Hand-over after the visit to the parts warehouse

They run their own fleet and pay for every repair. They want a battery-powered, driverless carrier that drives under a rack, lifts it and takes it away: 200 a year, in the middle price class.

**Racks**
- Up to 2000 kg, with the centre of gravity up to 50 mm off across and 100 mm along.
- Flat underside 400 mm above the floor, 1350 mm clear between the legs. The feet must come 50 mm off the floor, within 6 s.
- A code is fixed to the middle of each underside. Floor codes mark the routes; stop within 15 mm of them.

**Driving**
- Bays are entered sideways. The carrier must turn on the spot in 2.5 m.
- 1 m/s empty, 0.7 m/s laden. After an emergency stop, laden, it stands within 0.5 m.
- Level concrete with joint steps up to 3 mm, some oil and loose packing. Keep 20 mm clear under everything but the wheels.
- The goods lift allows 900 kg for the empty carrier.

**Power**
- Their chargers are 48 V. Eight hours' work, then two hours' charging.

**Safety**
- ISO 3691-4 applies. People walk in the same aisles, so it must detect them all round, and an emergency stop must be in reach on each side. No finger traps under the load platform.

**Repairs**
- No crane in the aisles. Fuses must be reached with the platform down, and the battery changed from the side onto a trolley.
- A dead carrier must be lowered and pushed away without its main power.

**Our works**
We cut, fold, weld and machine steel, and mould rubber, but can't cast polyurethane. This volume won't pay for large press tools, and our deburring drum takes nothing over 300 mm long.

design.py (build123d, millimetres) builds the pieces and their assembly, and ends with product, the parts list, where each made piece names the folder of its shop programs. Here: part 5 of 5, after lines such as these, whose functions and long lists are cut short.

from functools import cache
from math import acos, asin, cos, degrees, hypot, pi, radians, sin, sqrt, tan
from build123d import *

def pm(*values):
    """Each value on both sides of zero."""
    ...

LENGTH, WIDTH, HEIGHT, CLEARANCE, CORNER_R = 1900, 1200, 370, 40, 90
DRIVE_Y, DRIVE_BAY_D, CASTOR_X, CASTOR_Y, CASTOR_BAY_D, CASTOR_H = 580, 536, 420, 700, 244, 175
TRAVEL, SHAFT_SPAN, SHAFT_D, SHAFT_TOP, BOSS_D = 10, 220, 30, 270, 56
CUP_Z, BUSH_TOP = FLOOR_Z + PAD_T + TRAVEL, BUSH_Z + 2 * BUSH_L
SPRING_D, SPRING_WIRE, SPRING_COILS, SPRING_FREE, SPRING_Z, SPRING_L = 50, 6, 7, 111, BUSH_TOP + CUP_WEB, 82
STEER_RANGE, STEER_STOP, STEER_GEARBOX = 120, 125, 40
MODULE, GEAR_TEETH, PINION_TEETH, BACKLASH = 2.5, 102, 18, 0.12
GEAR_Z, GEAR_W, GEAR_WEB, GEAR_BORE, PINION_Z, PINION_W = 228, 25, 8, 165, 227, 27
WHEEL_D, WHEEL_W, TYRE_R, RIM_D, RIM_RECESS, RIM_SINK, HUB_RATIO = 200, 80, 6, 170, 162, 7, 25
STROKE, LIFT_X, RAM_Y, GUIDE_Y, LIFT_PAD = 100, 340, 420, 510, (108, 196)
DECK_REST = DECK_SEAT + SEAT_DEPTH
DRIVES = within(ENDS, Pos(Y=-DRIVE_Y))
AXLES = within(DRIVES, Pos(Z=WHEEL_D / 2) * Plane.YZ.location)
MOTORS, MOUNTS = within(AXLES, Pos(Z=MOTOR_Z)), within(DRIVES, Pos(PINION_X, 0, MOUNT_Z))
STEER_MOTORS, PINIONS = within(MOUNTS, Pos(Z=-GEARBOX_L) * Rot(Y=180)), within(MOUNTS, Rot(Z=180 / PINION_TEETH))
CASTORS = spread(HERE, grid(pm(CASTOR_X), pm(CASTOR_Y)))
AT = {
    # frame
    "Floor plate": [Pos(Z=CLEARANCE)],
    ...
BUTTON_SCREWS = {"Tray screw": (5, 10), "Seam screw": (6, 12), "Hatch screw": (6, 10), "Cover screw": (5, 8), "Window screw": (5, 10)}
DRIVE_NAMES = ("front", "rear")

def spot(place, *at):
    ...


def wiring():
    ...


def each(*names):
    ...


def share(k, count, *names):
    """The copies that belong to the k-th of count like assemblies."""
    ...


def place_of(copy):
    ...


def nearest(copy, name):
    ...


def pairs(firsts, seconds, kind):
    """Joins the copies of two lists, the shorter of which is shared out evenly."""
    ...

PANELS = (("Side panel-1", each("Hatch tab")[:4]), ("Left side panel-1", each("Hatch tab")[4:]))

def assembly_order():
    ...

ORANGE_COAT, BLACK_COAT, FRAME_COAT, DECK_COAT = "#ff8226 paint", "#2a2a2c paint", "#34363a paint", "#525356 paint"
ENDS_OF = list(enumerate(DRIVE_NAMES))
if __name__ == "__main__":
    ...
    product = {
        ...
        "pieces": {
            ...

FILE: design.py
            **{name: {"bought": f"ISO7380 M{d}x{length}", **({"finish": ORANGE_COAT} if d == 6 else {})} for name, (d, length) in BUTTON_SCREWS.items()},
        },
        "bodies": {
            "frame": ["Floor plate-1"],
            "deck": each("Deck plate", "Deck rim", "Deck collar", "Window collar", "Long rib", "Cross rib", "Deck pad", "Post keeper", "Keeper screw",
                         "Guide post", "Post collar", "Collar screw", "Ram", "Piston seal", "Draw wire", "Wire magnet"),
            **{f"{end} {body}": share(k, 2, *names) for k, end in ENDS_OF for body, names in {
                "carrier": ("Carrier", "Spring cup", "Suspension bush", "Bush circlip", "Slewing inner ring", "Carrier screw", "Stop screw", "Steering switch", "Switch nut", "Steering mount", "Mount dowel", "Mount screw",
                            "Steering gearbox", "Gearbox screw", "Steering motor", "Steering encoder", "Steering motor screw", "Lead clamp", "Clamp screw", "Gear guard", "Pinion cover", "Pinion cover screw",
                            "Pinion outer ring", "Slip ring", "Slip ring screw"),
                "pinion": ("Pinion", "Steering output", "Pinion inner ring"),
                "steering rotor": ("Steering rotor", "Steering sun"),
                "turntable": ("Drive plate", "Wheel bracket", "Slip ring rotor", "Gusset", "Ring gear", "Slewing outer ring", "Dog screw", "Gear screw", "Hub spindle", "Hub screw",
                              "Traction motor", "Traction brake", "Traction encoder", "Traction motor screw"),
                "wheel": ("Rim", "Tyre", "Rim screw", "Hub shell", "Hub bearing"),
                "traction rotor": ("Traction rotor", "Hub sun"),
            }.items()},
            **{f"castor {k + 1}": [copy] for k, copy in enumerate(each("Castor fork"))},
            **{f"castor wheel {k + 1}": [copy] for k, copy in enumerate(each("Castor wheel"))},
        },
        "joins": [
            # frame, deck, carriers, wheel brackets, cylinders and guides: MAG fillet welds
            *pairs(each("Floor plate"), each("Main beam", "Cross member", "End member", "Outrigger", "Lift pad", "Shell lug", "Socket bar", "Battery runner", "Shaft boss"), "weld"),
            *[[beam, member, "weld"] for beam in each("Main beam") for member in each("Cross member", "End member")],
            *pairs(each("Main beam")[::-1], each("Outrigger"), "weld"),
            *[join for name in ("Seam post", "Socket bar") for join in pairs(each(name), [f"Outrigger-{k}" for k in (2, 1, 4, 3)], "weld")],
            *[[bar, nearest(bar, other), "weld"] for bar in each("Socket bar") for other in ("Cross member", "Lifting socket")], *pairs(each("Main beam")[1:], each("Battery runner"), "weld"),
            *[[pad, other, "weld"] for pad in each("Right castor pad", "Left castor pad") for other in (nearest(pad, "Main beam"), nearest(pad, "End member"))],
            *pairs(each("Right castor pad", "Left castor pad"), [f"Outrigger-{k}" for k in (1, 3, 4, 2)], "weld"),
            *[[pad, nearest(pad, "Main beam"), "weld"] for pad in each("Lift pad")],
            *pairs(each("Deck plate"), each("Deck rim", "Deck collar", "Window collar", "Long rib", "Cross rib", "Deck pad"), "weld"),
            *[[rib, f"Long rib-{k}", "weld"] for rib in each("Cross rib") for k in (1, 2)],
            *[[pad, f"Long rib-{k + (place_of(pad).position.X > 0)}", "weld"] for pad in each("Deck pad") for k in (1, 3)],
            *pairs(each("Carrier"), each("Spring cup"), "weld"), *pairs(each("Carrier"), each("Gear guard"), "weld"),
            *pairs(each("Drive plate"), each("Wheel bracket"), "weld"), *pairs(each("Drive plate"), each("Gusset"), "weld"), *pairs(each("Wheel bracket"), each("Gusset"), "weld"),
            *pairs(each("Cylinder base", "Guide flange"), each("Cylinder barrel", "Guide housing"), "weld"), *pairs(each("Cylinder barrel"), each("Port boss"), "weld"),
            # shells: TIG seams, ground flush outside; strips and tabs are stitched on
            *[join for name in ("Shoulder", "Bevel corner", "Stop pocket", "Screw well") for join in pairs(each("Front skirt", "Rear skirt"), each(name), "weld")],
            *pairs(each("Button bezel"), each("Front skirt", "Button pocket"), "weld"),
            *pairs(each("Front skirt", "Rear skirt", "Side panel", "Left side panel"), each("Seam strip"), "weld"), *[[panel, tab, "weld"] for panel, hatch_tabs in PANELS for tab in hatch_tabs], *pairs(each("Hatch"), each("Hatch strip"), "weld"),
            *pairs(each("Shoulder"), each("Bevel corner"), "weld"), *pairs(each("Shoulder"), each("Upper wall"), "weld"), *pairs(each("Upper wall"), each("Lip"), "weld"),
            *pairs(each("Lip"), each("Lip nut"), "press"), *pairs(each("Side panel", "Left side panel"), each("Panel nut"), "press"), *pairs(each("Centre cover"), each("Window nut"), "press"),
            *pairs(each("Side panel", "Left side panel"), each("Speaker stud"), "press"), *pairs(each("Rear skirt"), each("Screen stud"), "press"),
            *pairs(each("Shoulder"), each("Lamp lens"), "glue"), *pairs(each("Front skirt", "Rear skirt"), each("Antenna"), "glue"),
            *pairs(each("Safety edge"), each("End rail"), "snap"), *pairs(each("Safety edge"), each("Corner rail"), "snap"), *pairs(each("Corner rail"), each("Corner foot"), "weld"),
            *pairs(each("Guide housing", "Guide housing", "Cylinder gland"), each("Guide bush", "Guide wiper", "Wiper"), "press"),
            *pairs(each("Pinion"), each("Pinion inner ring"), "press"), *pairs(each("Spring cup"), each("Bush circlip"), "snap"),
            *pairs(each("Emergency stop", "Power button", "Push button", "Mode selector"), each("Stop contacts", "Button contacts", "Mode contacts"), "clamp"),
            *pairs(each("Steering mount"), each("Mount dowel"), "press"),
            *pairs(each("Cross member"), each("Lead grommet"), "snap"),
            *pairs(each("Main beam"), each("Beam trim"), "clamp"), *pairs(each("Cross member"), each("Cross trim"), "clamp"),
            *pairs(each("Rim"), each("Tyre"), "overmould"),
            *pairs(each("Deck pad"), each("Ram"), "rests"), *pairs(each("Deck pad"), each("Guide post"), "rests"),
            ["Draw wire-1", "Wire magnet-1", "glue"],
            ["Deck plate-1", "Wire magnet-1", "magnet"],
        ],
        "joints": [
            {"name": "lift", "type": "slide", "on": "frame", "moves": "deck", "at": [0, 0, DECK_REST], "axis": [0, 0, 1], "range": [0, STROKE]},
            *[joint for k, end in ENDS_OF for joint in (
                {"name": f"{end} suspension", "type": "slide", "on": "frame", "moves": f"{end} carrier", "at": spot(DRIVES[k], 0, 0, CUP_Z), "axis": [0, 0, 1], "range": pm(TRAVEL)},
                # switches end the steering range; the dog meets its stop screws 5 degrees further on
                {"name": f"{end} steering", "type": "hinge", "on": f"{end} carrier", "moves": f"{end} turntable", "at": spot(DRIVES[k], 0, 0, GEAR_Z + GEAR_W), "axis": [0, 0, 1], "range": pm(STEER_RANGE)},
                {"name": f"{end} pinion", "type": "hinge", "on": f"{end} carrier", "moves": f"{end} pinion", "at": MOUNTS[k].position, "axis": [0, 0, 1]},
                {"name": f"{end} steering rotor", "type": "hinge", "on": f"{end} carrier", "moves": f"{end} steering rotor", "at": STEER_MOTORS[k].position, "axis": [0, 0, 1]},
                {"name": f"{end} wheel", "type": "hinge", "on": f"{end} turntable", "moves": f"{end} wheel", "at": AXLES[k].position, "axis": [1, 0, 0]},
                {"name": f"{end} traction rotor", "type": "hinge", "on": f"{end} turntable", "moves": f"{end} traction rotor", "at": MOTORS[k].position, "axis": [1, 0, 0]},
            )],
            *[{"name": f"castor {k + 1}", "type": "hinge", "on": "frame", "moves": f"castor {k + 1}", "at": spot(at, 0, 0, CASTOR_H - 20), "axis": [0, 0, 1]} for k, at in enumerate(CASTORS)],
            *[{"name": f"castor wheel {k + 1}", "type": "hinge", "on": f"castor {k // 2 + 1}", "moves": f"castor wheel {k + 1}", "at": at.position, "axis": [1, 0, 0]} for k, at in enumerate(AT["Castor wheel"])],
        ],
        "stops": [
            {"joint": "lift", "at": 0, "between": ["Post collar-1", "Lift pad-1"]},
            {"joint": "lift", "at": STROKE, "between": ["Ram-1", "Cylinder gland-1"]},
            *[{"joint": f"{end} suspension", "at": at, "between": [f"Spring cup-{4 * k + 1}", f"{stop}-{4 * k + 1}"]} for k, end in ENDS_OF for at, stop in ((-TRAVEL, "Shaft boss"), (TRAVEL, "Spring cap"))],
        ],
        "couples": [couple for k, end in ENDS_OF for couple in (
            {"follows": f"{end} pinion", "drive": f"{end} steering", "ratio": -GEAR_TEETH / PINION_TEETH, "between": share(k, 2, "Pinion", "Ring gear")},
            {"follows": f"{end} steering rotor", "drive": f"{end} pinion", "ratio": STEER_GEARBOX, "between": share(k, 2, "Steering sun", "Steering output"), "unit": True},
            {"follows": f"{end} traction rotor", "drive": f"{end} wheel", "ratio": -HUB_RATIO, "between": share(k, 2, "Hub sun", "Hub shell"), "unit": True},
        )],
        "springs": [{"copy": copy, "from": [f"{DRIVE_NAMES[k // 4]} carrier", place_of(copy).position], "to": ["frame", spot(place_of(copy), 0, 0, SPRING_L)]} for k, copy in enumerate(each("Spring"))],
        "drives": [
            {"joint": "lift", "by": ["Cylinder barrel-1", "Ram-1"], "rated": 25000, "peak": 35000, "speed": 20},  # four bores of 40, at 5 MPa and at the 7 MPa relief; one cylinder is named for all
            *[drive for k, end in ENDS_OF for drive in (
                {"joint": f"{end} steering", "by": share(k, 2, "Steering motor", "Steering rotor"), "rated": 200, "peak": 350, "speed": 60},
                {"joint": f"{end} wheel", "by": share(k, 2, "Traction motor", "Traction rotor"), "rated": 108, "peak": 270, "speed": 690, "brake": True},
            )],
        ],
        "tools": [{"on": "Deck plate-1", "at": [0, 0, HEIGHT], "payload_kg": 2000}],
        "carries": [{"on": ["Deck plate-1"], "newtons": 19620}],
        "rolls": {"along": [0, -1, 0], "wheels": [[f"{end} wheel", f"Tyre-{k + 1}"] for k, end in ENDS_OF] + [[f"castor wheel {k + 1}", copy] for k, copy in enumerate(each("Castor wheel"))]},

        # Rails: 48 V, 125 A from the battery through fuse, isolator and two contactors in series to the fuse block, and back by the distribution block.
        # 24 V, 10 A from the converter, ahead of the contactors, through the breaker block to the control board, the safety controller and the four drives, whose logic, encoders, brakes and limit switches live on it.
        # Traction motors (35 A, 90 A peak): traction drives, 12 mm leads; their encoders and brakes: the same drives, 7 and 5 mm leads; all three through a slip ring. Braking energy: the resistor.
        # Steering motors (10 A, 25 A peak), their encoders and limit switches: steering drives, 7, 6 and 4 mm leads.
        # Pump (22 A): fuse block and distribution block, 7 mm leads; its contactor, the reversing valve, the precharge relay, the draw wire and the lift switches: control board.
        # Lamps, start and pause: control board, through the junction boxes. Speakers, antennas and touchscreen: computer. Cameras: network switch.
        # Safety controller: scanners; stops, safety edges, the reset button and both channels of the mode selector through the junction boxes; the deck switch; the four safety encoders, passed on by their drives.
        # It sets the scanners' fields by speed, heading and deck, and holds the robot to 0.8 m/s with the deck up. After a stop, a trip of an edge or a change of mode it re-arms only as reset is let go (ISO 13849-1).
        # A brake gives 1.25 kN at the tyre, under the 1.3 kN that it grips with at a friction of 0.4, so the wheels and their encoders turn until the robot stands: laden, in 0.3 m.
        # At a scanner's trip the motors ramp down under its watch (stop category 1), and the brakes close at rest. A stop button, a safety edge or a missed ramp opens both contactors, takes away the torque, drops the brakes and cuts the lift.
        # While the deck goes down, a scanner's trip opens both contactors too: the pump stops, and the holding valves shut.
        # The battery's management board and the four drives share the control board's CAN bus. The charging contacts go straight to the battery's switched charge port.
        # The power button's contact lies only in the wake loop of the battery's management board, on two cores that meet no 24 V rail.
        # Rescue: the brakes' leads pass through the brake release. While its button is held and the contactors are open, it opens both brakes from its own battery, which the breaker block keeps charged.
        # Oil: the pump alone lifts, through the flow divider; with the reversing valve it feeds the rod sides, which opens the holding valves and draws the rams down, and the deck follows by its weight.
        # Without power the hand pump behind the left side's middle hatch does the same, and lowers the deck in 43 strokes.
        # Leads and tubes are tied to trays and members every 150 mm; the ties and the plugs on the shells' leads are not drawn
        "cables": wiring(),
        "order": assembly_order(),
        "show": [
            {"move": {"roll": 600}, "seconds": 1.4},
            {"move": {"lift": STROKE}, "seconds": 1.2},
            {"move": {"front steering": 90, "rear steering": 90}, "seconds": 0.8},
            {"move": {"front steering": 0, "rear steering": 0}, "seconds": 0.8},
            {"move": {"roll": 0}, "seconds": 1.4},
            {"move": {"lift": 0}, "seconds": 1.2},
        ],
        "spec": {"size": [WIDTH, LENGTH, HEIGHT], "grams": 800000, "volts": 48, "run_hours": 8, "loads": [{"in": "Cylinder barrel-1", "bar": 70}]},
    }
